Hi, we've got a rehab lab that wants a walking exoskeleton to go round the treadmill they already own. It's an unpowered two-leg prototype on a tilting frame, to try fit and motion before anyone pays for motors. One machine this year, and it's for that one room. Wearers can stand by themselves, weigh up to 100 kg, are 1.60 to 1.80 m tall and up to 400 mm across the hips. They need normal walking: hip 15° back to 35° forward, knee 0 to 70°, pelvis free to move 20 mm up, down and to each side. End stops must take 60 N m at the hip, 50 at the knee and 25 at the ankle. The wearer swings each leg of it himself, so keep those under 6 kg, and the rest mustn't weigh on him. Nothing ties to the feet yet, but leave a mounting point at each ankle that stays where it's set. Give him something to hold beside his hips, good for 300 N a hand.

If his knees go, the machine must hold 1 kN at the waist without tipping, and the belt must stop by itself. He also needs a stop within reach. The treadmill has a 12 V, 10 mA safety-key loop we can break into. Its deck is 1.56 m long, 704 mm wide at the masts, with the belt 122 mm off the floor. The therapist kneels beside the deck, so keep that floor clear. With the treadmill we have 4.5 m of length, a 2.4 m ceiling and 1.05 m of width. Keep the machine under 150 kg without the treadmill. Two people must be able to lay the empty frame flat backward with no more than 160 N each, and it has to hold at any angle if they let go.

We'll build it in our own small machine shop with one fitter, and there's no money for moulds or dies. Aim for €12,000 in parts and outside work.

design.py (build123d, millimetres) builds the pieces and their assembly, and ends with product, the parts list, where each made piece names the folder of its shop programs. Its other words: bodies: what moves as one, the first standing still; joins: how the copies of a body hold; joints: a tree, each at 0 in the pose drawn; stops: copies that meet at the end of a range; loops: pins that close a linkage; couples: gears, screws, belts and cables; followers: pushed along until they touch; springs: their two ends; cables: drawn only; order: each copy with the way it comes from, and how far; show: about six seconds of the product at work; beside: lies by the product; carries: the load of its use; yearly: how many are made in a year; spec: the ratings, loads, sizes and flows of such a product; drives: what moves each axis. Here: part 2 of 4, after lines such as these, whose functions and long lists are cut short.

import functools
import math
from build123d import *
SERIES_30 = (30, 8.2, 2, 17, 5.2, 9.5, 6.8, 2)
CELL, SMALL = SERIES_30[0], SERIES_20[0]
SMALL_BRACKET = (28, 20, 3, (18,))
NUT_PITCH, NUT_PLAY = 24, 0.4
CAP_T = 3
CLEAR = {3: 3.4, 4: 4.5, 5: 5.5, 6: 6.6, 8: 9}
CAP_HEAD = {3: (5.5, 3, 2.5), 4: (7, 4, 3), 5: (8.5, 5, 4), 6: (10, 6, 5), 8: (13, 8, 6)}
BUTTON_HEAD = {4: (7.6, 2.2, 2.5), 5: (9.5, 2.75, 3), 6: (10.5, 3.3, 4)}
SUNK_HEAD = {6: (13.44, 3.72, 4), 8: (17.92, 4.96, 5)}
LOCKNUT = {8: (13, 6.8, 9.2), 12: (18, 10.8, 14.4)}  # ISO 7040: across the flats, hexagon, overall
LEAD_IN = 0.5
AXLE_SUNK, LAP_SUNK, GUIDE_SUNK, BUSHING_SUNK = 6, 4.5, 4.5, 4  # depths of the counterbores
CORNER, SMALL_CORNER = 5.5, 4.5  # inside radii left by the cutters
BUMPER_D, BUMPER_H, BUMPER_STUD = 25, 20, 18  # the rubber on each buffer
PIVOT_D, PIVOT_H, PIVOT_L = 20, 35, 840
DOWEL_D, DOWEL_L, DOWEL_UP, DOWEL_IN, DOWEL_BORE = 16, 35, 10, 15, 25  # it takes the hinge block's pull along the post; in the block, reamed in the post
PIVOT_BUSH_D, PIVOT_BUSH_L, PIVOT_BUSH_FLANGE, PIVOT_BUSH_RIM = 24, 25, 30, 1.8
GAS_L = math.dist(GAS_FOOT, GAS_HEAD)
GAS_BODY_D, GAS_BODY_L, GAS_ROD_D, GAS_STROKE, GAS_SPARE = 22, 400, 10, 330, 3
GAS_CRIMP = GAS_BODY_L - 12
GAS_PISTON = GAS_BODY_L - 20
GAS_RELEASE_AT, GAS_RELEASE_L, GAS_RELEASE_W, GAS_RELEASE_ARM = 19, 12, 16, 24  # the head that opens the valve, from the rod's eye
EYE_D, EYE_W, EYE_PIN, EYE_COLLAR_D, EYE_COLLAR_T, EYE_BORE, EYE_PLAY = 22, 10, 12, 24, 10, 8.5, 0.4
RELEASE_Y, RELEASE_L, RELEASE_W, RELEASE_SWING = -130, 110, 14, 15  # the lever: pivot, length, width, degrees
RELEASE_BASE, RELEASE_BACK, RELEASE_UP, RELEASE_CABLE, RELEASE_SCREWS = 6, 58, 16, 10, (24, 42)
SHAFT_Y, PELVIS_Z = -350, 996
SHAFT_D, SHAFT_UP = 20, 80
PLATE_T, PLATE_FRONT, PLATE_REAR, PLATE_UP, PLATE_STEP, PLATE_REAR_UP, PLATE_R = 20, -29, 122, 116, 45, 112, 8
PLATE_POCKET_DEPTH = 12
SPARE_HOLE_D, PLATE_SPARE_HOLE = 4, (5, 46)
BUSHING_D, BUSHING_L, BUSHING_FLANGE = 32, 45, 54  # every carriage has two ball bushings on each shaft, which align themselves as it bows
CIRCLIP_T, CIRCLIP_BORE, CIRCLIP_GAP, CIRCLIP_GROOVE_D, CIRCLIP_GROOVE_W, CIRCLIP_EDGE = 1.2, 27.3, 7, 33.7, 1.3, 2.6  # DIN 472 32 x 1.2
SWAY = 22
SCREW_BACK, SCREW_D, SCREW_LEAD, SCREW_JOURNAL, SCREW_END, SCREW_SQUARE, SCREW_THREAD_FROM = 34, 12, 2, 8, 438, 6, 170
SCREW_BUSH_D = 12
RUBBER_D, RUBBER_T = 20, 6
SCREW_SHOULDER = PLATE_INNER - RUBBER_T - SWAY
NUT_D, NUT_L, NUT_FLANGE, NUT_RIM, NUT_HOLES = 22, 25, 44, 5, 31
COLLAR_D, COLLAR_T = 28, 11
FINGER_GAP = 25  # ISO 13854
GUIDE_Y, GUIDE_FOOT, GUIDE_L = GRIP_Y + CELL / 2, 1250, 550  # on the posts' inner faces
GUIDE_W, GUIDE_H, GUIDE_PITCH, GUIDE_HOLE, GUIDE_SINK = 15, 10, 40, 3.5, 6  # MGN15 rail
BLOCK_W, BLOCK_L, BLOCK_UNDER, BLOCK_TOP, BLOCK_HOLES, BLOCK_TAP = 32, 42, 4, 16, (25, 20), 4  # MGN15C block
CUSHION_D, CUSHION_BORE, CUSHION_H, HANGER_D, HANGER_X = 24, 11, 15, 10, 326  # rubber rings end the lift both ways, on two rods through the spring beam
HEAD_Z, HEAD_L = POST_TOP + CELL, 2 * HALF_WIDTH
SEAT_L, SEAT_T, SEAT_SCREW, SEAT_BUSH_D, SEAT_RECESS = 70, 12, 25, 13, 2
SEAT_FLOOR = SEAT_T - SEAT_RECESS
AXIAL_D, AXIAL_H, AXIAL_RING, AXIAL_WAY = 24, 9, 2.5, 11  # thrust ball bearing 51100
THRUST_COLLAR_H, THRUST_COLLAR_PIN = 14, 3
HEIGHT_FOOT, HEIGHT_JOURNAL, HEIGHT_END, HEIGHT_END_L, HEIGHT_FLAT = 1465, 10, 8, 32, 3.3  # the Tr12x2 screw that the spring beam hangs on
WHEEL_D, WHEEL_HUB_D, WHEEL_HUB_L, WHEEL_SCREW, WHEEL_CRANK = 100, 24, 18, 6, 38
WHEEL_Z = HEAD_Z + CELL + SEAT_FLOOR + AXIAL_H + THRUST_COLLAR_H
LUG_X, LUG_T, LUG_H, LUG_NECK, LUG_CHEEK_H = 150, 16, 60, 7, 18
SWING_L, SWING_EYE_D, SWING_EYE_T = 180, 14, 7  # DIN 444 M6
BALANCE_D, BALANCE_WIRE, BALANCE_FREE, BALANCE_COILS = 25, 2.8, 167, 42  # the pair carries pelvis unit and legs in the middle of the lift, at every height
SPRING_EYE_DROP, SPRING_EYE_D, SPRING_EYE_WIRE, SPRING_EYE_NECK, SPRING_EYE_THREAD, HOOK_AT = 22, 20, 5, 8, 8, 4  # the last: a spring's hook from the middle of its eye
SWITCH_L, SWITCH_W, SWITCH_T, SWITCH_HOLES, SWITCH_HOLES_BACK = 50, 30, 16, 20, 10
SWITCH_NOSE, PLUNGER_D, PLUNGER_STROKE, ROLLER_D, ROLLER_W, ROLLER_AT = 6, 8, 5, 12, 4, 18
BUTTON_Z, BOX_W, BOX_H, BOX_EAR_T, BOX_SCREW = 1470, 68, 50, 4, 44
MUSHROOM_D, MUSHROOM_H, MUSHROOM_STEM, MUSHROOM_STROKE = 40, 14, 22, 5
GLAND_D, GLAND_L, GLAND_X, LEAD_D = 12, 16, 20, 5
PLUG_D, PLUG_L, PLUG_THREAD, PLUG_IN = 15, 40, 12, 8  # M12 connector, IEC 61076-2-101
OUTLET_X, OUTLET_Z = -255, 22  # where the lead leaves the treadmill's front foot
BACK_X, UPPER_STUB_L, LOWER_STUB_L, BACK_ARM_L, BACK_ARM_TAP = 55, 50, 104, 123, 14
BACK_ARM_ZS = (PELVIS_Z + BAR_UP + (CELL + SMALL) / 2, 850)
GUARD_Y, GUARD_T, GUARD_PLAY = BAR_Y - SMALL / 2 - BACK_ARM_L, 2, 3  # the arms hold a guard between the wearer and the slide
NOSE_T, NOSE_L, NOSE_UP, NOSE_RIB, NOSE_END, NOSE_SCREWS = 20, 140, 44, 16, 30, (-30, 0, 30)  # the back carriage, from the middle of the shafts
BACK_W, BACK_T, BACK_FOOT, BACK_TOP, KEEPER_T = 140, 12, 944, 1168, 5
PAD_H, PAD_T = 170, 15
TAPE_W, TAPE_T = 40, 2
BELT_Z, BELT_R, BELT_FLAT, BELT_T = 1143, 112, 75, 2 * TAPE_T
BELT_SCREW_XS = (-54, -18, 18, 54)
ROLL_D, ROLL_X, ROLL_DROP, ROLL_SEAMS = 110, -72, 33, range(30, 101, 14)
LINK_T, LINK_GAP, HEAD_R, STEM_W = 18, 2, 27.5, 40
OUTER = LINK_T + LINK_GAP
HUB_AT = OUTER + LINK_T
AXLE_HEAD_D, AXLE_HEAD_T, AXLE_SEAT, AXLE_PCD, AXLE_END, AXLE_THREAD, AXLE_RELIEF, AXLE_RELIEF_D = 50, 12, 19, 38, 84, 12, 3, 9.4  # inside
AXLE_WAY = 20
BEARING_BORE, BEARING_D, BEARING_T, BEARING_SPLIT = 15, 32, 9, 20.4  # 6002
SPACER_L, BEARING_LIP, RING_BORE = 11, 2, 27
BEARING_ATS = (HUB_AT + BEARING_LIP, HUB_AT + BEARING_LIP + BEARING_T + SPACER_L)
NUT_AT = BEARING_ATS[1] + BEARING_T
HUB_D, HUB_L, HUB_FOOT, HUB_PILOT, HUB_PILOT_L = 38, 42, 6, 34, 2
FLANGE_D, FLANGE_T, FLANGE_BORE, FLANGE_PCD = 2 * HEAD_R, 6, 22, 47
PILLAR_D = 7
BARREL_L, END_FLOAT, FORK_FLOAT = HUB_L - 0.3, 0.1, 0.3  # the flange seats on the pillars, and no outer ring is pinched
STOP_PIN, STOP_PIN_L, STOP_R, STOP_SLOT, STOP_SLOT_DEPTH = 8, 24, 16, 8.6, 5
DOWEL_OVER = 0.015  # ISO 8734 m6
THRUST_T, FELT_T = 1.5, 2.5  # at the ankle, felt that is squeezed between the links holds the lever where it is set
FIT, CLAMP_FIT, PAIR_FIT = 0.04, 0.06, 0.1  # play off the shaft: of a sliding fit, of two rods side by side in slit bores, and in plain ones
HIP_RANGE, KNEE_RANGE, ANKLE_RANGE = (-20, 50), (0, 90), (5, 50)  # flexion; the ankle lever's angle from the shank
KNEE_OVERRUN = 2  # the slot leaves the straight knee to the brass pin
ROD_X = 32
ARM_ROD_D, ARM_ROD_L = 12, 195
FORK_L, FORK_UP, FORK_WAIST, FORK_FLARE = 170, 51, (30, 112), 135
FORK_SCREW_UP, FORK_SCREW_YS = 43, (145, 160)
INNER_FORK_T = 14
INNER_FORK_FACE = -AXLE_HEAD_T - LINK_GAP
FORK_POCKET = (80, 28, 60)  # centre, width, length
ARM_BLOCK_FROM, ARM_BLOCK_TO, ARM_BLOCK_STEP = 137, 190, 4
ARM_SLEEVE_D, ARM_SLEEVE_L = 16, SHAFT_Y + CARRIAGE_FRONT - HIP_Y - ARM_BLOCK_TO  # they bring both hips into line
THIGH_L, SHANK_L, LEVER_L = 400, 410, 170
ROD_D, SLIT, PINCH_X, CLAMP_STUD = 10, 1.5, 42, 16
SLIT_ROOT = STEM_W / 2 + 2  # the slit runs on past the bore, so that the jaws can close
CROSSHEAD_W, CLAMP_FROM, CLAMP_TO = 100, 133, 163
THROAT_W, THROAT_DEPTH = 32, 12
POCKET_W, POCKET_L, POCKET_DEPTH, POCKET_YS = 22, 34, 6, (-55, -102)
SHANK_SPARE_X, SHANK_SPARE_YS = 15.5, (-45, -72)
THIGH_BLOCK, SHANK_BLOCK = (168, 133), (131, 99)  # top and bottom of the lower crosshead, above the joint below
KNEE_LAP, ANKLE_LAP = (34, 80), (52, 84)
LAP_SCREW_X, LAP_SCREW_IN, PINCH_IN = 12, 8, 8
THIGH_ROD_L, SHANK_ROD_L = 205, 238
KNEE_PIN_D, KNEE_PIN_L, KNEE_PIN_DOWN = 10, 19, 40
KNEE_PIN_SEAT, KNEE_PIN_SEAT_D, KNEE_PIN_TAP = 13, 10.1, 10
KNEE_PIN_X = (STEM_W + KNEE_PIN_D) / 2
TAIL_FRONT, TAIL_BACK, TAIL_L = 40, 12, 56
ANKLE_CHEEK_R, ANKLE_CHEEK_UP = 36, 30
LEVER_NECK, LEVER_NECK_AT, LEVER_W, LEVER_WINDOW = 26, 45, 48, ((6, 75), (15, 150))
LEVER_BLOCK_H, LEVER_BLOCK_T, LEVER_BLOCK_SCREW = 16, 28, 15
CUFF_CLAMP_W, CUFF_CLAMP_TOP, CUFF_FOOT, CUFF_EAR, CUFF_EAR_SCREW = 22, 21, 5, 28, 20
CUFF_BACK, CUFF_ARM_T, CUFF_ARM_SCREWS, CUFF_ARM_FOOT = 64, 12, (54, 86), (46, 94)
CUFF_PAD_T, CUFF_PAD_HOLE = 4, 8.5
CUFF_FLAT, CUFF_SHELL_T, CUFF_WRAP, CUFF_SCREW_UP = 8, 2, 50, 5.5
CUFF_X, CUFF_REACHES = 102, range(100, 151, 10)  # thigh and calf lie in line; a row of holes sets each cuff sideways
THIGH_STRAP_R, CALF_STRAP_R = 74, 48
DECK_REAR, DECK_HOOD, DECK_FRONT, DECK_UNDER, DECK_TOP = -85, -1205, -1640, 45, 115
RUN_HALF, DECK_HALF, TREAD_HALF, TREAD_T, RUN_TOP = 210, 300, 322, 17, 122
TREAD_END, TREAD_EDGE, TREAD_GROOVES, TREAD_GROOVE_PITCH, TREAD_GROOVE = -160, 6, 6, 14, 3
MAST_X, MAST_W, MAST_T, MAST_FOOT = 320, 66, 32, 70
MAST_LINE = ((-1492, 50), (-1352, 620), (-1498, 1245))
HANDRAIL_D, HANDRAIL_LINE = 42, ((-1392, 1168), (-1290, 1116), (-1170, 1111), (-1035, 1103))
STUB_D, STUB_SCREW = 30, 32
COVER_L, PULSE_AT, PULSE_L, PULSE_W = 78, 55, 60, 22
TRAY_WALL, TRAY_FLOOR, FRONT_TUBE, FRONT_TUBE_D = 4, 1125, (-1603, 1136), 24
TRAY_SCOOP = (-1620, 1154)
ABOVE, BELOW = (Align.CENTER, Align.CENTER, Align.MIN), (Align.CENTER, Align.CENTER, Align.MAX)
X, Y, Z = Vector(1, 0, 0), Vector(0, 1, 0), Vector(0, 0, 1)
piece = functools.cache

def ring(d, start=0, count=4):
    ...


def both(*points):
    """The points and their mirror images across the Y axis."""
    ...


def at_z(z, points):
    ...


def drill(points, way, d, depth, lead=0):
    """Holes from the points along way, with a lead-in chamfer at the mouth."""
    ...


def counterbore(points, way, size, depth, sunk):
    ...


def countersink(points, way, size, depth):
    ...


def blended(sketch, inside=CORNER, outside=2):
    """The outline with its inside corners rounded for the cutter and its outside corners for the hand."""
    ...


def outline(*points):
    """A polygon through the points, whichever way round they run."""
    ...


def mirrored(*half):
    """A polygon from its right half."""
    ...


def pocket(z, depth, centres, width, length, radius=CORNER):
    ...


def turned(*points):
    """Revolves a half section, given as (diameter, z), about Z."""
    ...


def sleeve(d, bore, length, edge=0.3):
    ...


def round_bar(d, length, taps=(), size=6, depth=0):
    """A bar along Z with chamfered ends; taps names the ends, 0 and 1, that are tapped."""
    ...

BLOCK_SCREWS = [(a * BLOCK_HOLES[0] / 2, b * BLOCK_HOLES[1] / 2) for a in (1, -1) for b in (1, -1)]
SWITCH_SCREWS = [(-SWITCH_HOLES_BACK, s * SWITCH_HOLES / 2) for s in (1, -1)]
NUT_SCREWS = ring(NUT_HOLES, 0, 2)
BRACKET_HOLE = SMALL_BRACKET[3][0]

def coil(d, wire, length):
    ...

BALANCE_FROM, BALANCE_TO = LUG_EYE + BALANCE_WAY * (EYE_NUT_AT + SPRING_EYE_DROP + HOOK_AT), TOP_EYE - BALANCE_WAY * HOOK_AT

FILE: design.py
BALANCE_L = (BALANCE_TO - BALANCE_FROM).length


@piece
def make_balance_spring():  # its hooks pass through the eye nut and the eye bolt, and are drawn as part of the coil
    return coil(BALANCE_D, BALANCE_WIRE, BALANCE_L)


@piece
def make_spring_lug():
    """The swing bolt is screwed to its cheek."""
    eye = LUG_H - LUG_NECK
    with BuildSketch() as side:
        add(mirrored((SMALL / 2, 0), (SMALL / 2, SMALL_BRACKET[0] + 2), (LUG_NECK, LUG_H - LUG_CHEEK_H - 2), (LUG_NECK, eye)))
        with Locations((0, eye)):
            Circle(LUG_NECK)
    with BuildPart() as part:
        extrude(blended(side.sketch, outside=1), LUG_T / 2, both=True)
        with Locations((0, LUG_H, 0)):
            Box(SMALL, 2 * LUG_CHEEK_H, LUG_T, align=BELOW, mode=Mode.SUBTRACT)
        drill([(0, BRACKET_HOLE, LUG_T / 2)], -Z, 5, LUG_T)
        drill([(0, eye, LUG_T / 2)], -Z, 6, LUG_T)
    return part.part


GUARD_SCREWS = [(s * BACK_X, z - PELVIS_Z) for z in BACK_ARM_ZS for s in (1, -1)]
BACK_SCREWS = [(0, PELVIS_Z + up - BACK_FOOT) for up in NOSE_SCREWS]


@piece
def make_slide_guard():
    """The back carriage's nose sways in its window, with a finger's gap to spare."""
    top, bottom = (z - PELVIS_Z + k * SMALL / 2 for z, k in zip(BACK_ARM_ZS, (1, -1)))
    with BuildPart() as part:
        with BuildSketch():
            with Locations((0, bottom)):
                RectangleRounded(BACK_W, top - bottom, 10, align=(Align.CENTER, Align.MIN))
            RectangleRounded(NOSE_T + 2 * (SWAY + FINGER_GAP), 2 * (NOSE_UP + GUARD_PLAY), 4, mode=Mode.SUBTRACT)
        extrude(amount=GUARD_T)
        drill(at_z(0, GUARD_SCREWS), Z, CLEAR[5], GUARD_T)
    return part.part


@piece
def make_back_plate():
    with BuildPart() as part:
        with BuildSketch():
            RectangleRounded(BACK_W, BACK_TOP - BACK_FOOT, 10, align=(Align.CENTER, Align.MIN))
        extrude(amount=BACK_T)
        countersink(at_z(BACK_T, BACK_SCREWS), -Z, 8, BACK_T)
        drill([(x, BELT_Z - BACK_FOOT, 0) for x in BELT_SCREW_XS], Z, 6, BACK_T)
    return part.part


@piece
def make_back_pad():
    with BuildPart() as part:
        with BuildSketch():
            RectangleRounded(BACK_W, PAD_H, 20)
        extrude(amount=PAD_T)
    return part.part


@piece
def make_belt_keeper():
    with BuildPart() as part:
        with BuildSketch():
            RectangleRounded(BACK_W, TAPE_W, 6)
        extrude(amount=KEEPER_T)
        drill([(x, 0, 0) for x in BELT_SCREW_XS], Z, CLEAR[6], KEEPER_T)
    return part.part


# ================================================================ Joints: Z outward along the axis
@piece
def make_arm_rod():
    return round_bar(ARM_ROD_D - PAIR_FIT, ARM_ROD_L)


@piece
def make_arm_sleeve():
    return sleeve(ARM_SLEEVE_D, ARM_ROD_D, ARM_SLEEVE_L)


def axle(stub):
    head, seat, journal, end = AXLE_HEAD_D, AXLE_SEAT - FIT / 2, BEARING_BORE, NUT_AT - LEAD_IN
    foot = INNER_FORK_FACE - BEARING_T
    inner = ((0, foot), (journal - 1, foot), (journal, foot + LEAD_IN), (journal, INNER_FORK_FACE), (AXLE_SEAT, INNER_FORK_FACE), (AXLE_SEAT, -AXLE_HEAD_T)) if stub else ((0, -AXLE_HEAD_T),)
    with BuildPart() as part:
        turned(*inner, (head - 2, -AXLE_HEAD_T), (head, 1 - AXLE_HEAD_T), (head, -0.3), (head - 0.6, 0), (seat, 0), (seat, BEARING_ATS[0] - 0.3), (seat - 0.6, BEARING_ATS[0]),
               (journal, BEARING_ATS[0]), (journal, end - LEAD_IN), (journal - 1, end), (AXLE_RELIEF_D, end), (AXLE_RELIEF_D, end + AXLE_RELIEF),
               (AXLE_THREAD, end + AXLE_RELIEF), (AXLE_THREAD, AXLE_END - 1.2), (AXLE_THREAD - 2.4, AXLE_END), (0, AXLE_END))
        counterbore(at_z(-AXLE_HEAD_T, ring(AXLE_PCD)), Z, 5, AXLE_HEAD_T, AXLE_SUNK)
    return part.part


@piece
def make_axle():
    return axle(False)


@piece
def make_hip_axle():
    return axle(True)


@piece
def make_hub_barrel():
    pilot = HUB_PILOT - FIT / 2
    with BuildPart() as part:
        turned((RING_BORE, -HUB_PILOT_L), (pilot - 0.6, -HUB_PILOT_L), (pilot, 0.3 - HUB_PILOT_L), (pilot, 0), (FLANGE_D - 0.6, 0), (FLANGE_D, 0.3), (FLANGE_D, HUB_FOOT - 0.3), (FLANGE_D - 0.6, HUB_FOOT),
               (HUB_D, HUB_FOOT), (HUB_D, BARREL_L - 0.3), (HUB_D - 0.6, BARREL_L), (BEARING_D + 1, BARREL_L), (BEARING_D, BARREL_L - LEAD_IN), (BEARING_D, BEARING_LIP), (RING_BORE, BEARING_LIP))
        drill(at_z(0, ring(FLANGE_PCD)), Z, CLEAR[4], HUB_FOOT)
    return part.part


@piece
def make_hub_flange():
    """The spigot shuts the bearings' outer rings in."""
    reach, spigot = NUT_AT + END_FLOAT - HUB_AT - HUB_L, BEARING_D - 0.2
    with BuildPart() as part:
        turned((RING_BORE, reach), (spigot - 1, reach), (spigot, reach + LEAD_IN), (spigot, 0), (FLANGE_D, 0), (FLANGE_D, FLANGE_T - 0.3), (FLANGE_D - 0.6, FLANGE_T),
               (FLANGE_BORE + 0.6, FLANGE_T), (FLANGE_BORE, FLANGE_T - 0.3), (FLANGE_BORE, 0), (RING_BORE, 0))
        drill(at_z(0, ring(FLANGE_PCD)), Z, CLEAR[4], FLANGE_T)
    return part.part


@piece
def make_hub_pillar():
    return sleeve(PILLAR_D, 4.2, HUB_L - HUB_FOOT)


@piece
def make_inner_spacer():
    return sleeve(AXLE_SEAT, BEARING_BORE + 0.1, SPACER_L)


@piece
def make_outer_spacer():
    return sleeve(BEARING_D - 0.1, RING_BORE, SPACER_L)


def link_washer(thickness):
    with BuildPart() as part:
        with BuildSketch():
            Circle(AXLE_HEAD_D / 2)
            Circle(AXLE_SEAT / 2 + 0.2, mode=Mode.SUBTRACT)
            with Locations((0, -STOP_R), (0, STOP_R)):
                Circle(STOP_PIN / 2 + 0.2, mode=Mode.SUBTRACT)
        extrude(amount=thickness)
    return part.part


@piece
def make_thrust_washer():
    return link_washer(THRUST_T)


@piece
def make_friction_washer():
    return link_washer(FELT_T)


def opposite(angle):
    """Knee and ankle have two stop pins, so that a stop's torque doesn't load their overhung bearings."""
    return angle, angle + 180


def pin_spot(angle):
    """Where the stop pin stands, that far round from -Y toward +X."""
    return STOP_R * math.sin(math.radians(angle)), -STOP_R * math.cos(math.radians(angle))


def axle_seat(screws_from, pin_angles):
    """In an inner link: the axle's pilot bore, its four screws, and the stop pins' holes (where both sides share the piece, for each)."""
    drill([(0, 0, 0)], Z, AXLE_SEAT, LINK_T, LEAD_IN)
    drill(at_z(0, ring(AXLE_PCD, screws_from)), Z, 5, 15)
    drill(at_z(LINK_T, map(pin_spot, pin_angles)), -Z, STOP_PIN, LINK_T, LEAD_IN)


def hub_seat(sweep, middles=opposite(-90)):
    """In an outer link: the barrel's pilot recess and screws, the axle's way, and the arc slots of the stop pins."""
    drill([(0, 0, LINK_T)], -Z, HUB_PILOT, HUB_PILOT_L + 0.5, LEAD_IN)
    drill([(0, 0, LINK_T)], -Z, AXLE_WAY, LINK_T)
    drill(at_z(LINK_T, ring(FLANGE_PCD)), -Z, 4, 16)
    sweep -= math.degrees((STOP_SLOT - STOP_PIN - FIT) / STOP_R)
    with BuildSketch() as slot:
        for middle in middles:
            with BuildLine(mode=Mode.PRIVATE):
                arc = CenterArc((0, 0), STOP_R, middle - sweep / 2, sweep)
            SlotArc(arc, STOP_SLOT)
    extrude(slot.sketch, STOP_SLOT_DEPTH, dir=Z, mode=Mode.SUBTRACT)


HIP_PIN = 90 - sum(HIP_RANGE) / 2
KNEE_PIN = (sum(KNEE_RANGE) - KNEE_OVERRUN) / 2
ANKLE_PIN = sum(ANKLE_RANGE) / 2
FORK_SCREWS = both(*[(FORK_SCREW_UP, y) for y in FORK_SCREW_YS])


@piece
def fork_outline():
    with BuildSketch() as side:
        Circle(HEAD_R)
        add(mirrored((STEM_W / 2, 0), (STEM_W / 2, HEAD_R + 8), FORK_WAIST, (FORK_UP, FORK_FLARE), (FORK_UP, FORK_L)))
    return blended(side.sketch)


@piece
def make_outer_hip_plate():
    with BuildPart() as part:
        extrude(fork_outline(), LINK_T)
        hub_seat(HIP_RANGE[1] - HIP_RANGE[0], [-90])
        pocket(LINK_T, POCKET_DEPTH, [(0, FORK_POCKET[0])], *FORK_POCKET[1:])
        counterbore(at_z(LINK_T, FORK_SCREWS), -Z, 5, LINK_T, 4)
    return part.part


@piece
def make_inner_hip_plate():
    with BuildPart() as part:
        extrude(fork_outline(), -INNER_FORK_T)
        drill([(0, 0, 0)], -Z, BEARING_D, BEARING_T + FORK_FLOAT, LEAD_IN)
        drill([(0, 0, 0)], -Z, RING_BORE, BEARING_T + 1.5)
        pocket(0, INNER_FORK_T, [(0, FORK_POCKET[0])], *FORK_POCKET[1:])
        drill(at_z(0, FORK_SCREWS), -Z, 5, INNER_FORK_T)
    return part.part


ARM_SET_SCREW_Y = (FORK_L + ARM_BLOCK_TO) / 2


@piece
def make_arm_block():
    """The hip plates butt against its two shoulders."""
    with BuildPart() as part:
        extrude(Plane.XY.offset(INNER_FORK_FACE) * mirrored((FORK_UP, ARM_BLOCK_FROM), (FORK_UP, FORK_L)), OUTER - INNER_FORK_FACE)
        extrude(Plane.XY.offset(INNER_FORK_FACE - ARM_BLOCK_STEP) * mirrored((FORK_UP, FORK_L), (FORK_UP, ARM_BLOCK_TO)), OUTER - INNER_FORK_FACE + 2 * ARM_BLOCK_STEP)
        drill(at_z(OUTER, FORK_SCREWS), -Z, CLEAR[5], OUTER - INNER_FORK_FACE)
        drill(both((ROD_X, ARM_BLOCK_TO, LINK_T / 2)), -Y, ARM_ROD_D, ARM_BLOCK_TO - ARM_BLOCK_FROM, LEAD_IN)
        for s in (1, -1):
            drill([(s * FORK_UP, ARM_SET_SCREW_Y, LINK_T / 2)], -s * X, 6, FORK_UP - ROD_X)
    return part.part


# ================================================================ Links: X across, Y up the link, Z outward
def rod_clamps(mouth, root, screw_ys):
    """Two rod bores through a crosshead, slit to its edges, with the holes of the pinch screws."""
    half = (LINK_T - SLIT) / 2
    drill(both((ROD_X, mouth, LINK_T / 2)), (Y * (root - mouth)).normalized(), ROD_D, abs(root - mouth), LEAD_IN)
    with Locations(*both((SLIT_ROOT + CROSSHEAD_W / 4, (mouth + root) / 2, LINK_T / 2))):
        Box(CROSSHEAD_W / 2, abs(root - mouth) + 2 * CORNER, SLIT, mode=Mode.SUBTRACT)
    drill(both(*[(PINCH_X, y, LINK_T) for y in screw_ys]), -Z, CLEAR[5], half)
    drill(both(*[(PINCH_X, y, 0) for y in screw_ys]), Z, 5, half)


CLAMP_Y = -(CLAMP_FROM + CLAMP_TO) / 2


@piece
def upper_link():
    with BuildSketch() as side:
        Circle(HEAD_R)
        add(mirrored((STEM_W / 2, 0), (STEM_W / 2, -CLAMP_FROM), (CROSSHEAD_W / 2, -CLAMP_FROM), (CROSSHEAD_W / 2, -CLAMP_TO), (THROAT_W / 2, -CLAMP_TO), (THROAT_W / 2, THROAT_DEPTH - CLAMP_TO)))
    with BuildPart() as part:
        extrude(blended(side.sketch), LINK_T)
        pocket(LINK_T, POCKET_DEPTH, [(0, y) for y in POCKET_YS], POCKET_W, POCKET_L)
        rod_clamps(-CLAMP_TO, -CLAMP_FROM, [CLAMP_Y])
    return part.part


@piece
def make_upper_thigh():
    with BuildPart() as part:
        add(upper_link())
        axle_seat(45, (HIP_PIN, -HIP_PIN))
    return part.part


@piece
def make_upper_shank():
    with BuildPart() as part:
        add(upper_link())
        hub_seat(KNEE_RANGE[1] - KNEE_RANGE[0] + KNEE_OVERRUN)
        drill(both(*[(SHANK_SPARE_X, y, LINK_T) for y in SHANK_SPARE_YS]), -Z, SPARE_HOLE_D, LINK_T)
    return part.part


def lap_screws(lap):
    return both((LAP_SCREW_X, lap[0] + LAP_SCREW_IN), (LAP_SCREW_X, lap[1] - LAP_SCREW_IN))


def pinch_ys(block):
    return block[0] - PINCH_IN, block[1] + PINCH_IN


def half_lap(start, end, z):
    """Takes half the thickness away, from z up."""
    extrude(Plane.XY.offset(z) * mirrored((CROSSHEAD_W, start), (CROSSHEAD_W, end)), LINK_T / 2, mode=Mode.SUBTRACT)


def rod_block(block, lap, lap_z):
    top, bottom = block
    side = mirrored((STEM_W / 2, lap[0]), (STEM_W / 2, bottom), (CROSSHEAD_W / 2, bottom), (CROSSHEAD_W / 2, top), (THROAT_W / 2, top), (THROAT_W / 2, top - THROAT_DEPTH))
    with BuildPart() as part:
        extrude(blended(side), LINK_T)
        half_lap(*lap, lap_z)
        pocket(LINK_T, POCKET_DEPTH, [(0, (lap[1] + top - THROAT_DEPTH) / 2)], POCKET_W, min(POCKET_L, top - THROAT_DEPTH - lap[1] - 14))
        drill(at_z(LINK_T, lap_screws(lap)), -Z, 4, LINK_T)
        rod_clamps(top, bottom, pinch_ys(block))
    return part.part


@piece
def make_thigh_rod_block():
    return rod_block(THIGH_BLOCK, KNEE_LAP, LINK_T / 2)


@piece
def make_shank_rod_block():
    return rod_block(SHANK_BLOCK, ANKLE_LAP, 0)


@piece
def make_left_knee_plate():
    with BuildSketch() as side:
        Circle(HEAD_R)
        add(mirrored((STEM_W / 2, 0), (STEM_W / 2, KNEE_LAP[1])))
        add(outline((0, 0), (-STEM_W / 2, 0), (-TAIL_FRONT, -KNEE_PIN_DOWN), (-TAIL_FRONT, -TAIL_L), (-TAIL_BACK, -TAIL_L)))
    with BuildPart() as part:
        extrude(blended(side.sketch), LINK_T)
        half_lap(*KNEE_LAP, 0)
        axle_seat(0, opposite(KNEE_PIN))
        counterbore(at_z(LINK_T, lap_screws(KNEE_LAP)), -Z, 4, LINK_T, LAP_SUNK)
        drill([(-KNEE_PIN_X, -KNEE_PIN_DOWN, LINK_T)], -Z, KNEE_PIN_SEAT_D, KNEE_PIN_SEAT, LEAD_IN)
        drill([(-KNEE_PIN_X, -KNEE_PIN_DOWN, LINK_T)], -Z, CLEAR[5], LINK_T)
    return part.part

@piece
def make_right_knee_plate():
    with BuildPart() as part:
        add(mirror(make_left_knee_plate(), Plane.YZ, mode=Mode.PRIVATE))
    return part.part


@piece
def make_knee_stop():
    return round_bar(KNEE_PIN_D, KNEE_PIN_SEAT + KNEE_PIN_L, (0,), 5, KNEE_PIN_TAP)


@piece
def make_ankle_plate():
    with BuildSketch() as side:
        Circle(HEAD_R)
        with Locations((0, ANKLE_CHEEK_UP)):
            Circle(ANKLE_CHEEK_R)
        add(mirrored((STEM_W / 2, 0), (STEM_W / 2, ANKLE_LAP[1])))
    with BuildPart() as part:
        extrude(blended(side.sketch), LINK_T)
        half_lap(*ANKLE_LAP, LINK_T / 2)
        hub_seat(ANKLE_RANGE[1] - ANKLE_RANGE[0])
        counterbore(at_z(0, lap_screws(ANKLE_LAP)), Z, 4, LINK_T, LAP_SUNK)
    return part.part


@piece
def make_ankle_lever():
    with BuildSketch() as side:
        Circle(AXLE_HEAD_D / 2)
        add(mirrored((LEVER_NECK / 2, 0), (LEVER_NECK / 2, LEVER_NECK_AT), (LEVER_W / 2, LEVER_L)))
    with BuildSketch() as window:
        add(mirrored(*LEVER_WINDOW))
        fillet(window.vertices(), CORNER)
    with BuildPart() as part:
        extrude(blended(side.sketch), LINK_T)
        extrude(window.sketch, LINK_T, mode=Mode.SUBTRACT)
        axle_seat(0, opposite(ANKLE_PIN) + opposite(-ANKLE_PIN))
        drill(both((LEVER_BLOCK_SCREW, LEVER_L, LINK_T / 2)), -Y, 4, 13)
    return part.part


@piece
def make_lever_block():
    """It stands out toward the foot. Its eye is an empty mount, like the hubs' flanges: nothing is tied to the foot."""
    with BuildPart() as part:
        with BuildSketch():
            RectangleRounded(LEVER_W, LEVER_BLOCK_T, 4, align=(Align.CENTER, Align.MIN))
        extrude(amount=LEVER_BLOCK_H)
        counterbore(both((LEVER_BLOCK_SCREW, LINK_T / 2, LEVER_BLOCK_H)), -Z, 4, LEVER_BLOCK_H, LAP_SUNK)
        drill([(0, (LINK_T + LEVER_BLOCK_T) / 2 - 1, LEVER_BLOCK_H)], -Z, CLEAR[6], LEVER_BLOCK_H, LEAD_IN)
    return part.part


@piece
def make_thigh_rod():
    return round_bar(ROD_D - CLAMP_FIT, THIGH_ROD_L, (1,), 6, 16)


@piece
def make_shank_rod():
    return round_bar(ROD_D - CLAMP_FIT, SHANK_ROD_L, (1,), 6, 16)


# ================================================================ Cuffs: X backward, Y outward, Z along the link
@piece
def make_cuff_clamp():
    half = CUFF_CLAMP_W / 2
    with BuildPart() as part:
        extrude(blended(outline((-half, -CUFF_FOOT), (CUFF_EAR, -CUFF_FOOT), (CUFF_EAR, 0), (half, 0), (half, CUFF_CLAMP_TOP), (-half, CUFF_CLAMP_TOP)), SMALL_CORNER, 1.5), SMALL / 2, both=True)
        drill([(0, LINK_T / 2, SMALL / 2)], -Z, ROD_D, SMALL, LEAD_IN)
        drill([(0, LINK_T / 2, -SMALL / 2)], Z, ROD_D, 1, LEAD_IN)
        drill([(CUFF_EAR_SCREW, 0, 0)], -Y, CLEAR[5], CUFF_FOOT)
        drill([(0, CUFF_CLAMP_TOP, 0)], -Y, 5, CUFF_CLAMP_TOP - LINK_T / 2)
    return part.part


CUFF_FACE = -CUFF_FOOT - SMALL


@piece
def make_cuff_arm():
    """The shell is screwed to one pair of holes in the row."""
    (start, end), foot, back, tip = CUFF_ARM_FOOT, CUFF_FACE - CUFF_FOOT, CUFF_BACK + CUFF_ARM_T, -CUFF_REACHES[-1] - SMALL / 2
    side = outline((start, CUFF_FACE), (end, CUFF_FACE), (end, foot), (back, foot), (back, tip), (CUFF_BACK, tip), (CUFF_BACK, foot), (start, foot))
    with BuildPart() as part:
        extrude(blended(side, SMALL_CORNER, 1.5), SMALL / 2, both=True)
        drill([(x, CUFF_FACE, 0) for x in CUFF_ARM_SCREWS], -Y, CLEAR[5], CUFF_FOOT)
        drill([(CUFF_BACK, -reach, s * CUFF_SCREW_UP) for reach in CUFF_REACHES for s in (1, -1)], X, 4, CUFF_ARM_T)
    return part.part


def loop_of_tape(radius, flat, thickness):
    """Its back lies flat on y = 0, and it closes toward +Y."""
    with BuildSketch() as sketch:
        with Locations((0, radius)):
            SlotCenterToCenter(2 * flat, 2 * radius)
            SlotCenterToCenter(2 * flat, 2 * (radius - thickness), mode=Mode.SUBTRACT)
    return sketch.sketch


def cuff_layer(radius, thickness, hole):
    """A strip inside that radius, round the back of the limb."""
    wrap = math.radians(CUFF_WRAP)
    with BuildSketch() as section:
        add(loop_of_tape(radius, CUFF_FLAT, thickness))
        add(mirrored((2 * radius, -radius), (CUFF_FLAT + 2 * radius * math.sin(wrap), radius - 2 * radius * math.cos(wrap)), (CUFF_FLAT, radius)), mode=Mode.INTERSECT)
    with BuildPart() as part:
        extrude(section.sketch, TAPE_W / 2, both=True)
        drill([(0, 0, s * CUFF_SCREW_UP) for s in (1, -1)], Y, hole, thickness)
    return part.part


@piece
def make_thigh_shell():
    return cuff_layer(THIGH_STRAP_R - TAPE_T, CUFF_SHELL_T, CLEAR[4])


@piece
def make_calf_shell():
    return cuff_layer(CALF_STRAP_R - TAPE_T, CUFF_SHELL_T, CLEAR[4])


@piece
def make_thigh_pad():
    return cuff_layer(THIGH_STRAP_R - TAPE_T - CUFF_SHELL_T, CUFF_PAD_T, CUFF_PAD_HOLE)


@piece
def make_calf_pad():
    return cuff_layer(CALF_STRAP_R - TAPE_T - CUFF_SHELL_T, CUFF_PAD_T, CUFF_PAD_HOLE)


# ================================================================ Bought parts
def key_socket(z, across, depth):
    with BuildSketch(Plane.XY.offset(z)) as sketch:
        RegularPolygon(across / 2, 6, major_radius=False)
    extrude(sketch.sketch, -depth, mode=Mode.SUBTRACT)


@piece
def make_cap_screw(d, length):
    head, high, key = CAP_HEAD[d]
    with BuildPart() as part:
        turned((0, -length), (d - 1, -length), (d, 0.5 - length), (d, 0), (head, 0), (head, high - 0.4), (head - 0.8, high), (0, high))
        key_socket(high, key, high / 2)
    return part.part


@piece
def make_button_screw(d, length):
    head, high, key = BUTTON_HEAD[d]
    with BuildPart() as part:
        turned((0, -length), (d - 1, -length), (d, 0.5 - length), (d, 0), (head, 0), (head, 0.4), (0.8 * head, 0.65 * high), (key + 1.2, high), (0, high))
        key_socket(high, key, high / 2)
    return part.part


@piece
def make_sunk_screw(d, length):
    head, high, key = SUNK_HEAD[d]
    with BuildPart() as part:
        turned((0, -length), (d - 1, -length), (d, 0.5 - length), (d, -high), (head, 0), (0, 0))
        key_socket(0, key, high / 2)
    return part.part


@piece
def make_set_screw(d, length):
    with BuildPart() as part:
        turned((0, -length), (d - 1.2, -length), (d, 0.6 - length), (d, 0), (0, 0))
        key_socket(0, d / 2, d / 2)
    return part.part


@piece
def make_washer(d, bore, thickness):
    return coil(d, (d - bore) / 2, thickness)


@piece
def make_locknut(d):
    across, hexagon, high = LOCKNUT[d]
    with BuildPart() as part:
        with BuildSketch():
            RegularPolygon(across / 2, 6, major_radius=False)
        extrude(amount=hexagon)
        Cylinder(0.47 * across, high, align=ABOVE)
        Hole(d / 2)
    return part.part


@piece
def make_stop_pin():
    """It is driven into a reamed hole, and shut in between the axle's head and the floor of the arc slot."""
    return round_bar(STOP_PIN + DOWEL_OVER, STOP_PIN_L)


@piece
def make_hinge_dowel():
    return round_bar(DOWEL_D + DOWEL_OVER, DOWEL_L)


@piece
def make_bearing_inner_ring():
    return sleeve(BEARING_SPLIT, BEARING_BORE, BEARING_T)


@piece
def make_bearing_outer_ring():
    return sleeve(BEARING_D, BEARING_SPLIT + FIT / 2, BEARING_T)


@piece
def make_bracket(kind, size):
    """Die-cast corner bracket with one web: its legs lie along X and Y."""
    leg, width, wall, holes = kind
    with BuildPart() as part:
        extrude(outline((0, 0), (leg, 0), (leg, wall), (wall, wall), (wall, leg), (0, leg)), width / 2, both=True)
        extrude(Plane.XY.offset(-width / 2) * outline((0, 0), (leg, 0), (leg, wall), (wall, leg), (0, leg)), wall)
        drill([(h, 0, 0) for h in holes], Y, CLEAR[size], wall)
        drill([(0, h, 0) for h in holes], X, CLEAR[size], wall)
    return part.part


def nut_depths(series):
    """From and to, below the profile's face."""
    return series[2] - 1.2, series[5] - (2 if series == SERIES_30 else 0.9)


def nut_holes(count):
    return [(k - (count - 1) / 2) * NUT_PITCH for k in range(count)]


@piece
def make_slot_nut(series, size, count=1):
    """X along the slot; z = 0 is the profile's face. The sprung ball that keeps it from sliding is left off"""
    side, slot, lip, chamber, wall = series[:5]
    top, bottom = nut_depths(series)
    wing, neck = chamber / 2 - NUT_PLAY, slot / 2 - 0.2
    with BuildPart() as part:
        extrude(Plane.YZ * mirrored((wing - (bottom - wall), -bottom), (wing, -wall), (wing, -lip), (neck, -lip), (neck, -top)), (count - 1) * NUT_PITCH / 2 + side / 4, both=True)
        drill([(x, 0, 0) for x in nut_holes(count)], -Z, size, bottom)
    return part.part


@piece
def make_end_cap(series, cells):
    side, *_, core, radius = series
    with BuildPart() as part:
        with BuildSketch():
            RectangleRounded(cells * side, side, radius)
        extrude(amount=CAP_T)
        with GridLocations(side, 0, cells, 1):
            Cylinder(core / 2 + FIT, 8, align=BELOW)
    return part.part


@piece
def make_pivot_bush():
    bore, d, length = PIVOT_D + 0.06, PIVOT_BUSH_D, PIVOT_BUSH_L
    with BuildPart() as part:
        turned((bore, -length), (d - 1, -length), (d, LEAD_IN - length), (d, 0), (PIVOT_BUSH_FLANGE, 0), (PIVOT_BUSH_FLANGE, PIVOT_BUSH_RIM), (bore, PIVOT_BUSH_RIM))
    return part.part


@piece
def make_seat_bush():
    return sleeve(SEAT_BUSH_D, HEIGHT_JOURNAL + 0.06, SEAT_FLOOR)


@piece
def make_thrust_bearing_lower_ring():  # the balls and their cage are drawn as part of it
    return sleeve(AXIAL_D, AXIAL_WAY, AXIAL_H - AXIAL_RING)


@piece
def make_thrust_bearing_upper_ring():
    return sleeve(AXIAL_D, HEIGHT_JOURNAL, AXIAL_RING)


@piece
def make_collar_pin():  # drawn without its slit
    return sleeve(THRUST_COLLAR_PIN + FIT, 1.8, AXIAL_D - 2, 0.2)


def along_plunger(d, start, end, mode=Mode.ADD):
    with Locations(Plane(origin=(start, 0, SWITCH_T / 2), z_dir=X)):
        Cylinder(d / 2, end - start, align=ABOVE, mode=mode)


@piece
def make_fall_switch():
    """X toward the cam."""
    with BuildPart() as part:
        with BuildSketch():
            RectangleRounded(SWITCH_L, SWITCH_W, 2, align=(Align.MAX, Align.CENTER))
        extrude(amount=SWITCH_T)
        along_plunger(GLAND_D, -SWITCH_L - GLAND_L, SWITCH_NOSE)
        along_plunger(PLUNGER_D + 0.1, -2 * PLUNGER_STROKE, SWITCH_NOSE, Mode.SUBTRACT)
        drill(at_z(0, SWITCH_SCREWS), Z, CLEAR[4], SWITCH_T)
    return part.part


@piece
def make_fall_switch_plunger():  # its roller is drawn as part of it
    with BuildPart() as part:
        along_plunger(PLUNGER_D, -PLUNGER_STROKE, ROLLER_AT)
        with Locations(Plane(origin=(ROLLER_AT, 0, SWITCH_T / 2), z_dir=Y)):
            Cylinder(ROLLER_D / 2, ROLLER_W)
    return part.part


BOX_SCREWS = [(0, s * BOX_SCREW) for s in (1, -1)]
GLAND, SOCKET = (Vector(p) for p in both((GLAND_X, -BOX_W / 2 - GLAND_L, BOX_H / 2)))


@piece
def make_stop_button_box():
    """z = 0 is the post's face; the gland and the socket look down."""
    with BuildPart() as part:
        with BuildSketch():
            RectangleRounded(BOX_W, BOX_W, 8)
        extrude(amount=BOX_H)
        fillet(part.edges().group_by(Axis.Z)[-1], 4)
        with BuildSketch():
            RectangleRounded(CELL, 2 * (BOX_SCREW + 8), 6)
        extrude(amount=BOX_EAR_T)
        for mouth, d in ((GLAND, GLAND_D), (SOCKET, PLUG_D)):
            with Locations(Plane(origin=mouth, z_dir=Y)):
                Cylinder(d / 2, GLAND_L, align=ABOVE)
        drill([SOCKET], Y, PLUG_THREAD, PLUG_IN + 3)
        drill(at_z(0, BOX_SCREWS), Z, CLEAR[5], BOX_EAR_T)
        drill([(0, 0, BOX_H)], -Z, MUSHROOM_STEM + 0.2, BOX_H / 2 + MUSHROOM_STROKE)
    return part.part


@piece
def make_stop_button():
    skirt = BOX_H + MUSHROOM_STROKE
    with BuildPart() as part:
        turned((0, BOX_H / 2), (MUSHROOM_STEM, BOX_H / 2), (MUSHROOM_STEM, skirt), (MUSHROOM_D, skirt), (MUSHROOM_D, skirt + MUSHROOM_H), (0, skirt + MUSHROOM_H))
        fillet(part.edges().filter_by(GeomType.CIRCLE).sort_by(Axis.Z)[-1], 8)
    return part.part


@piece
def make_stop_plug():
    with BuildPart() as part:
        turned((0, -PLUG_IN), (PLUG_THREAD, -PLUG_IN), (PLUG_THREAD, 0), (PLUG_D, 0), (PLUG_D, PLUG_L / 2), (LEAD_D + 3, PLUG_L), (0, PLUG_L))
    return part.part


@piece
def make_rubber_bumper():
    with BuildPart() as part:
        turned((0, -BUMPER_STUD), (6, -BUMPER_STUD), (6, 0), (BUMPER_D, 0), (BUMPER_D, BUMPER_H - 2), (BUMPER_D - 4, BUMPER_H), (0, BUMPER_H))
    return part.part


@piece
def make_buffer_ring():
    return coil(CUSHION_D, (CUSHION_D - CUSHION_BORE) / 2, CUSHION_H)


@piece
def make_journal_bush():
    return sleeve(SCREW_BUSH_D, SCREW_JOURNAL + 0.06, PLATE_T - PLATE_POCKET_DEPTH)


@piece
def make_sway_buffer():
    with BuildPart() as part:
        with BuildSketch():
            Circle(RUBBER_D / 2)
            Circle(SCREW_JOURNAL / 2 + 0.3, mode=Mode.SUBTRACT)
        extrude(amount=RUBBER_T)
    return part.part


@piece
def make_gas_cylinder():
    with BuildPart() as part:
        turned((0, 8), (8, 8), (8, 20), (GAS_BODY_D - 4, 20), (GAS_BODY_D, 22), (GAS_BODY_D, GAS_BODY_L - 2), (GAS_BODY_D - 4, GAS_BODY_L), (GAS_ROD_D + 0.1, GAS_BODY_L),
               (GAS_ROD_D + 0.1, GAS_PISTON + 5), (GAS_BODY_D - 3, GAS_PISTON + 5), (GAS_BODY_D - 3, GAS_PISTON - GAS_STROKE - 10), (0, GAS_PISTON - GAS_STROKE - 10))
        with Locations((0, 0, GAS_CRIMP)):
            Torus(GAS_BODY_D / 2 + 1, 2, mode=Mode.SUBTRACT)
        eye_ring(0, EYE_D, EYE_PIN, EYE_W)
    return part.part


@piece
def make_gas_rod():
    with BuildPart() as part:
        turned((0, GAS_PISTON - 10), (GAS_BODY_D - 3.1, GAS_PISTON - 10), (GAS_BODY_D - 3.1, GAS_PISTON), (GAS_ROD_D, GAS_PISTON), (GAS_ROD_D, GAS_L - 20), (8, GAS_L - 20), (8, GAS_L - 8), (0, GAS_L - 8))
        eye_ring(GAS_L, EYE_D, EYE_PIN, EYE_W)
        with Locations((0, 0, GAS_L - GAS_RELEASE_AT)):
            Box(GAS_RELEASE_W, GAS_RELEASE_W, GAS_RELEASE_L)
            Box(GAS_RELEASE_W / 2, GAS_RELEASE_ARM, GAS_RELEASE_W / 2, align=(Align.CENTER, Align.MIN, Align.CENTER))
    return part.part


def release_pivot(d, width, mode=Mode.ADD):
    with Locations(Plane(origin=(0, 0, RELEASE_UP), z_dir=Y)):
        Cylinder(d / 2, width, mode=mode)


@piece
def make_release_mount():
    """X along the tie, toward the lever's tip; z = 0 is the tie's face."""
    width = RELEASE_W + 8
    with BuildPart() as part:
        extrude(Plane.XZ * outline((-RELEASE_BACK, 0), (8, 0), (8, RELEASE_UP + 7), (-8, RELEASE_UP + 7), (-16, RELEASE_BASE), (8 - RELEASE_BACK, RELEASE_BASE), (8 - RELEASE_BACK, RELEASE_UP), (-RELEASE_BACK, RELEASE_UP)), width / 2, both=True)
        with Locations((0, 0, RELEASE_BASE)):
            Box(2 * RELEASE_UP + 2, RELEASE_W + 0.4, 2 * RELEASE_UP, align=ABOVE, mode=Mode.SUBTRACT)
        release_pivot(5, width)
        drill([(-x, 0, 0) for x in RELEASE_SCREWS], Z, CLEAR[5], RELEASE_BASE)
    return part.part


@piece
def make_release_lever():
    """Let go, its heel stands on the mount; squeezed, its tip meets the tie."""
    tip = Vector(RELEASE_L, -RELEASE_UP).rotate(Axis.Z, RELEASE_SWING) + Vector(0, RELEASE_UP)
    with BuildPart() as part:
        extrude(Plane.XZ * outline((-14, RELEASE_BASE), (-8, RELEASE_BASE), (0, RELEASE_BASE + 3), (tip.X, tip.Y), (tip.X, tip.Y + 6), (-6, RELEASE_UP + 7)), RELEASE_W / 2, both=True)
        release_pivot(5.1, RELEASE_W, Mode.SUBTRACT)
    return part.part


def guide_section(play):
    w, h = GUIDE_W / 2 + play, GUIDE_H + play
    return mirrored((w, 0), (w, 5.5 + play), (w - 1, 6.5 + play), (w - 1, 7.5 - play), (w, 8.5 - play), (w, h))


GUIDE_HOLES = [(GUIDE_L % GUIDE_PITCH + GUIDE_PITCH) / 2 + k * GUIDE_PITCH for k in range(GUIDE_L // GUIDE_PITCH)]


@piece
def make_guide_rail():
    with BuildPart() as part:
        extrude(Plane.XZ * guide_section(0), -GUIDE_L)
        for d, depth in ((GUIDE_HOLE, GUIDE_H), (GUIDE_SINK, GUIDE_SUNK)):
            drill([(0, y, GUIDE_H) for y in GUIDE_HOLES], -Z, d, depth)
    return part.part


@piece
def make_guide_block():
    with BuildPart() as part:
        with Locations((0, 0, BLOCK_UNDER)):
            Box(BLOCK_W, BLOCK_L, BLOCK_TOP - BLOCK_UNDER, align=ABOVE)
        extrude(Plane.XZ * guide_section(0.05), BLOCK_L, both=True, mode=Mode.SUBTRACT)
        drill(at_z(BLOCK_TOP, BLOCK_SCREWS), -Z, 3, BLOCK_TAP)
    return part.part


@piece
def make_ball_bushing():
    return sleeve(BUSHING_D, SHAFT_D + 0.06, BUSHING_L, LEAD_IN)


@piece
def make_circlip():
    with BuildPart() as part:
        with BuildSketch():
            Circle(CIRCLIP_GROOVE_D / 2)
            Circle(CIRCLIP_BORE / 2, mode=Mode.SUBTRACT)
            Rectangle(CIRCLIP_GROOVE_D, CIRCLIP_GAP, align=(Align.MIN, Align.CENTER), mode=Mode.SUBTRACT)
        extrude(amount=CIRCLIP_T)
    return part.part


@piece
def make_width_screw():
    with BuildPart() as part:
        Cylinder(SCREW_D / 2, 2 * SCREW_SHOULDER)
        Cylinder(SCREW_JOURNAL / 2, 2 * SCREW_END)
        with Locations((0, 0, SCREW_END)), PolarLocations(SCREW_SQUARE, 4):
            Box(SCREW_SQUARE, SCREW_JOURNAL, 10, align=BELOW, mode=Mode.SUBTRACT)
    return part.part


@piece
def make_height_screw():
    """z = 0 is the shoulder that the handwheel is screwed down on."""
    foot, neck = HEIGHT_FOOT - WHEEL_Z, HEAD_Z + CELL - 0.2 - WHEEL_Z
    with BuildPart() as part:
        turned((0, foot), (SCREW_D - 2, foot), (SCREW_D, foot + 1), (SCREW_D, neck), (HEIGHT_JOURNAL, neck), (HEIGHT_JOURNAL, 0), (HEIGHT_END, 0), (HEIGHT_END, HEIGHT_END_L), (0, HEIGHT_END_L))
        with Locations((HEIGHT_FLAT, 0, WHEEL_SCREW)):
            Box(HEIGHT_END, HEIGHT_END, HEIGHT_END, align=(Align.MIN, Align.CENTER, Align.CENTER), mode=Mode.SUBTRACT)
        drill([(HEIGHT_JOURNAL / 2, 0, -THRUST_COLLAR_H / 2)], -X, THRUST_COLLAR_PIN, HEIGHT_JOURNAL)
    return part.part


@piece
def make_handwheel():
    bore, web = HEIGHT_END + FIT, WHEEL_HUB_L - 4
    with BuildPart() as part:
        turned((bore, 0), (WHEEL_HUB_D, 0), (WHEEL_HUB_D, web), (WHEEL_D - 6, web), (WHEEL_D, web + 3), (WHEEL_D, web + 11), (WHEEL_D - 6, web + 14), (WHEEL_D - 12, web + 11), (WHEEL_D - 16, WHEEL_HUB_L), (bore, WHEEL_HUB_L))
        with Locations((-WHEEL_CRANK, 0, WHEEL_HUB_L)):
            Cone(6, 8, 55, align=ABOVE)
        fillet(part.edges().group_by(Axis.Z)[-1], 4)
        drill([(WHEEL_HUB_D / 2, 0, WHEEL_SCREW)], -X, 5, WHEEL_HUB_D / 2)
    return part.part


@piece
def make_lead_nut():
    with BuildPart() as part:
        turned((SCREW_D, -NUT_L), (NUT_D - 1, -NUT_L), (NUT_D, LEAD_IN - NUT_L), (NUT_D, 0), (NUT_FLANGE, 0), (NUT_FLANGE, NUT_RIM), (SCREW_D, NUT_RIM))
        drill(at_z(0, NUT_SCREWS), Z, CLEAR[5], NUT_RIM)
    return part.part


@piece
def make_shaft_collar():
    with BuildPart() as part:
        add(sleeve(COLLAR_D, SCREW_D, COLLAR_T))
        with Locations((COLLAR_D / 2, 0, 0)):
            Box(COLLAR_D, 1, COLLAR_T, align=ABOVE, mode=Mode.SUBTRACT)
    return part.part


def eye_ring(z, d, bore, thickness):
    with Locations(Plane(origin=(0, 0, z), z_dir=X)):
        Cylinder(d / 2, thickness)
        Cylinder(bore / 2, thickness + 2, mode=Mode.SUBTRACT)


def lifting_eye(*foot):
    with BuildPart() as part:
        turned(*foot, (16, 0), (16, 6), (SPRING_EYE_NECK, 12), (SPRING_EYE_NECK, SPRING_EYE_DROP - 7), (0, SPRING_EYE_DROP - 7))
        eye_ring(SPRING_EYE_DROP, SPRING_EYE_D, SPRING_EYE_D - 2 * SPRING_EYE_WIRE, SPRING_EYE_WIRE)
    return part.part


@piece
def make_spring_eye():
    return lifting_eye((0, -SPRING_EYE_THREAD), (6, -SPRING_EYE_THREAD), (6, 0))


@piece
def make_eye_nut():
    return lifting_eye((0, SPRING_EYE_THREAD + 1), (6, SPRING_EYE_THREAD + 1), (6, 0))


@piece
def make_swing_bolt():
    with BuildPart() as part:
        turned((0, 5), (6, 5), (6, SWING_L - LEAD_IN), (5, SWING_L), (0, SWING_L))
        eye_ring(0, SWING_EYE_D, 6.1, SWING_EYE_T)
    return part.part


@piece
def make_clamp_lever():
    with BuildPart() as part:
        turned((0, -CLAMP_STUD), (5, -CLAMP_STUD), (5, 0), (10, 0), (10, 4), (14, 5), (13, 22), (10, 24), (0, 24))
        extrude(Plane.YZ * blended(outline((0, 12), (0, 22), (-45, 33), (-45, 27))), 3.5, both=True)
    return part.part


def strap(radius):
    """Its outer end laps over the front of the limb."""
    with BuildSketch() as section:
        with Locations((0, -TAPE_T)):
            add(loop_of_tape(radius + TAPE_T, CUFF_FLAT, 2 * TAPE_T))
        split(bisect_by=Plane.XZ.offset(-radius), keep=Keep.BOTTOM)
        add(loop_of_tape(radius, CUFF_FLAT, TAPE_T))
    with BuildPart() as part:
        extrude(section.sketch, TAPE_W / 2, both=True)
        drill([(0, 0, s * CUFF_SCREW_UP) for s in (1, -1)], Y, CLEAR[4], TAPE_T)
    return part.part


@piece
def make_thigh_strap():
    return strap(THIGH_STRAP_R)


@piece
def make_calf_strap():
    return strap(CALF_STRAP_R)


@piece
def make_waist_belt():
    """The tape is folded double under the keeper, and its ends lap over each other all round the waist, 860 long. The rest hangs at the front, still rolled.
    It is no harness: the wearer of this prototype can stand by himself."""
    roll = Plane(origin=(-ROLL_X, 2 * BELT_R - 1, -ROLL_DROP), z_dir=Y)
    with BuildPart() as part:
        extrude(loop_of_tape(BELT_R, BELT_FLAT, BELT_T), TAPE_W / 2, both=True)
        with Locations(roll):
            add(sleeve(ROLL_D, 8, TAPE_W, 2))
        with BuildSketch(roll.offset(TAPE_W)):
            for d in reversed(ROLL_SEAMS):
                Circle(d / 2)
                Circle(d / 2 - 1, mode=Mode.SUBTRACT)
        extrude(amount=-1, mode=Mode.SUBTRACT)
        drill([(x, 0, 0) for x in BELT_SCREW_XS], Y, CLEAR[6], BELT_T)
    return part.part


def side_view(sketch, half, x=0):
    extrude(Plane.YZ.offset(x) * sketch, half, both=True)


def swept(points, bend, section):
    with BuildLine(Plane.YZ) as line:
        FilletPolyline(*points, radius=bend)
    sweep(Plane(origin=line.line @ 0, x_dir=X, z_dir=line.line % 0) * section, line.line)


OUTLET = Vector(OUTLET_X, MAST_LINE[0][0] + MAST_FOOT + GLAND_L, OUTLET_Z)


@piece
def make_treadmill_frame():
    with BuildPart() as part:
        for s in (1, -1):
            side_view(outline((DECK_REAR - 60, DECK_UNDER), (DECK_REAR - 60, DECK_TOP), (DECK_FRONT, DECK_TOP), (DECK_FRONT, DECK_UNDER)), (DECK_HALF - RUN_HALF) / 2, s * (DECK_HALF + RUN_HALF) / 2)
        with Locations((0, MAST_LINE[0][0], 0)):
            Box(2 * (MAST_X + MAST_T), 2 * MAST_FOOT, DECK_UNDER + 15, align=ABOVE)
        with Locations(Plane(origin=OUTLET, z_dir=-Y)):
            Cylinder(GLAND_D / 2, GLAND_L, align=ABOVE)
        for s in (1, -1):
            with Locations((s * MAST_X, 0, 0)):
                add(mast())
    return part.part


RAIL_START, RAIL_BEND, RAIL_GRIP, RAIL_END = (Vector(0, *p) for p in HANDRAIL_LINE)
STUB_PLANE = Plane(origin=RAIL_START, x_dir=X, z_dir=RAIL_START - RAIL_BEND)


@piece
def mast(grown=0):
    with BuildSketch() as oval:
        RectangleRounded(MAST_T + grown, MAST_W + grown, MAST_T / 2 - 4)
    with BuildSketch() as tube:
        Circle(STUB_D / 2)
    with BuildPart() as part:
        swept(MAST_LINE, 450, oval.sketch)
        if not grown:
            extrude(STUB_PLANE * tube.sketch, 125)
    return part.part


@piece
def make_treadmill_belt():
    with BuildSketch() as run:
        with Locations(((DECK_REAR + DECK_HOOD) / 2 - 50, (RUN_TOP + DECK_UNDER) / 2)):
            SlotOverall(DECK_REAR - DECK_HOOD + 80, RUN_TOP - DECK_UNDER)
        with Locations((DECK_HOOD, DECK_TOP)):
            Rectangle(200, 50, align=(Align.MAX, Align.MIN), mode=Mode.SUBTRACT)
    with BuildPart() as part:
        side_view(run.sketch, RUN_HALF)
    return part.part


@piece
def make_treadmill_tread():
    top = DECK_TOP + TREAD_T
    with BuildPart() as part:
        side_view(outline((DECK_HOOD, DECK_TOP), (TREAD_END, DECK_TOP), (TREAD_END, top), (DECK_HOOD, top)), (TREAD_HALF - RUN_HALF) / 2)
        chamfer(part.edges().filter_by(Axis.Y).group_by(Axis.Z)[-1], TREAD_EDGE)
        with Locations((0, (DECK_HOOD + TREAD_END) / 2, top)), GridLocations(TREAD_GROOVE_PITCH, 0, TREAD_GROOVES, 1):
            Box(TREAD_GROOVE, TREAD_END - DECK_HOOD, TREAD_GROOVE, mode=Mode.SUBTRACT)
    return part.part


@piece
def make_treadmill_end_cap():
    """It closes a tread and the deck's side beam, round the end of the rear roller."""
    top, half = DECK_TOP + TREAD_T + 2, (TREAD_HALF - RUN_HALF) / 2
    with BuildSketch() as side:
        add(outline((TREAD_END, DECK_TOP), (DECK_REAR - 60, DECK_TOP), (DECK_REAR - 60, DECK_UNDER), (DECK_REAR, DECK_UNDER + 15), (DECK_REAR, top), (TREAD_END, top)))
        fillet(side.vertices().group_by(Axis.X)[-1], 25)
    with BuildPart() as part:
        side_view(side.sketch, half)
        fillet([e for e in part.edges() if abs(e.center().X) > half - 1 and e.center().Y > DECK_REAR - 59], TREAD_EDGE)
    return part.part

@piece
def make_treadmill_hood():
    with BuildPart() as part:
        side_view(blended(outline((DECK_HOOD, DECK_TOP), (DECK_HOOD - 30, DECK_TOP + 60), (DECK_HOOD - 200, DECK_TOP + 95), (DECK_FRONT + 30, DECK_TOP + 80), (DECK_FRONT, DECK_TOP)), outside=8), DECK_HALF)
    return part.part


@piece
def make_treadmill_foot():
    with BuildPart() as part:
        turned((0, 0), (50, 0), (50, 10), (40, 16), (16, 16), (16, DECK_UNDER), (0, DECK_UNDER))
    return part.part


@piece
def make_treadmill_handrail():
    with BuildSketch() as tube:
        Circle(HANDRAIL_D / 2)
    with BuildPart() as part:
        swept(HANDRAIL_LINE, 130, tube.sketch)
        fillet(part.faces().filter_by(GeomType.PLANE).sort_by(Axis.Y)[-1].edges(), 15)
    return part.part


@piece
def make_treadmill_tray():
    with BuildPart() as part:
        side_view(blended(outline((-1412, 1055), (-1436, 1150), (-1622, 1148), (-1616, 1122), (-1560, 1108), (-1504, 1050)), 30, 6), MAST_T / 2 + 12)
        add(mast(0.4), mode=Mode.SUBTRACT)
        pocket(TRAY_FLOOR + 40, 40, [(0, -1550)], MAST_T + 24 - 2 * TRAY_WALL, 120)
        with Locations(Plane(origin=(0, *TRAY_SCOOP), z_dir=Y)):
            Cylinder(MAST_T / 2 + 7, 8 * TRAY_WALL, mode=Mode.SUBTRACT)
    return part.part


@piece
def make_treadmill_tube():
    with BuildPart() as part:
        with BuildSketch(Plane.YZ):
            with Locations(FRONT_TUBE):
                Circle(FRONT_TUBE_D / 2)
        extrude(amount=MAST_X - MAST_T / 2 - 12, both=True)
    return part.part


@piece
def make_treadmill_cover():
    """It lies over the stub that the handrail is screwed to."""
    with BuildPart() as part:
        with BuildSketch(STUB_PLANE):
            RectangleRounded(MAST_T, HANDRAIL_D + 8, 10)
            split(bisect_by=Plane.XZ, keep=Keep.BOTTOM)
        extrude(amount=COVER_L)
        add(mast(), mode=Mode.SUBTRACT)
    return part.part


@piece
def make_treadmill_pulse_plate():
    with BuildPart() as part:
        with BuildSketch(Plane(origin=RAIL_GRIP + (RAIL_END - RAIL_GRIP).normalized() * PULSE_AT, x_dir=X, z_dir=X.cross(RAIL_END - RAIL_GRIP))):
            RectangleRounded(PULSE_W, PULSE_L, 8)
        extrude(amount=HANDRAIL_D / 2 + 2)
        add(make_treadmill_handrail(), mode=Mode.SUBTRACT)
    return part.part
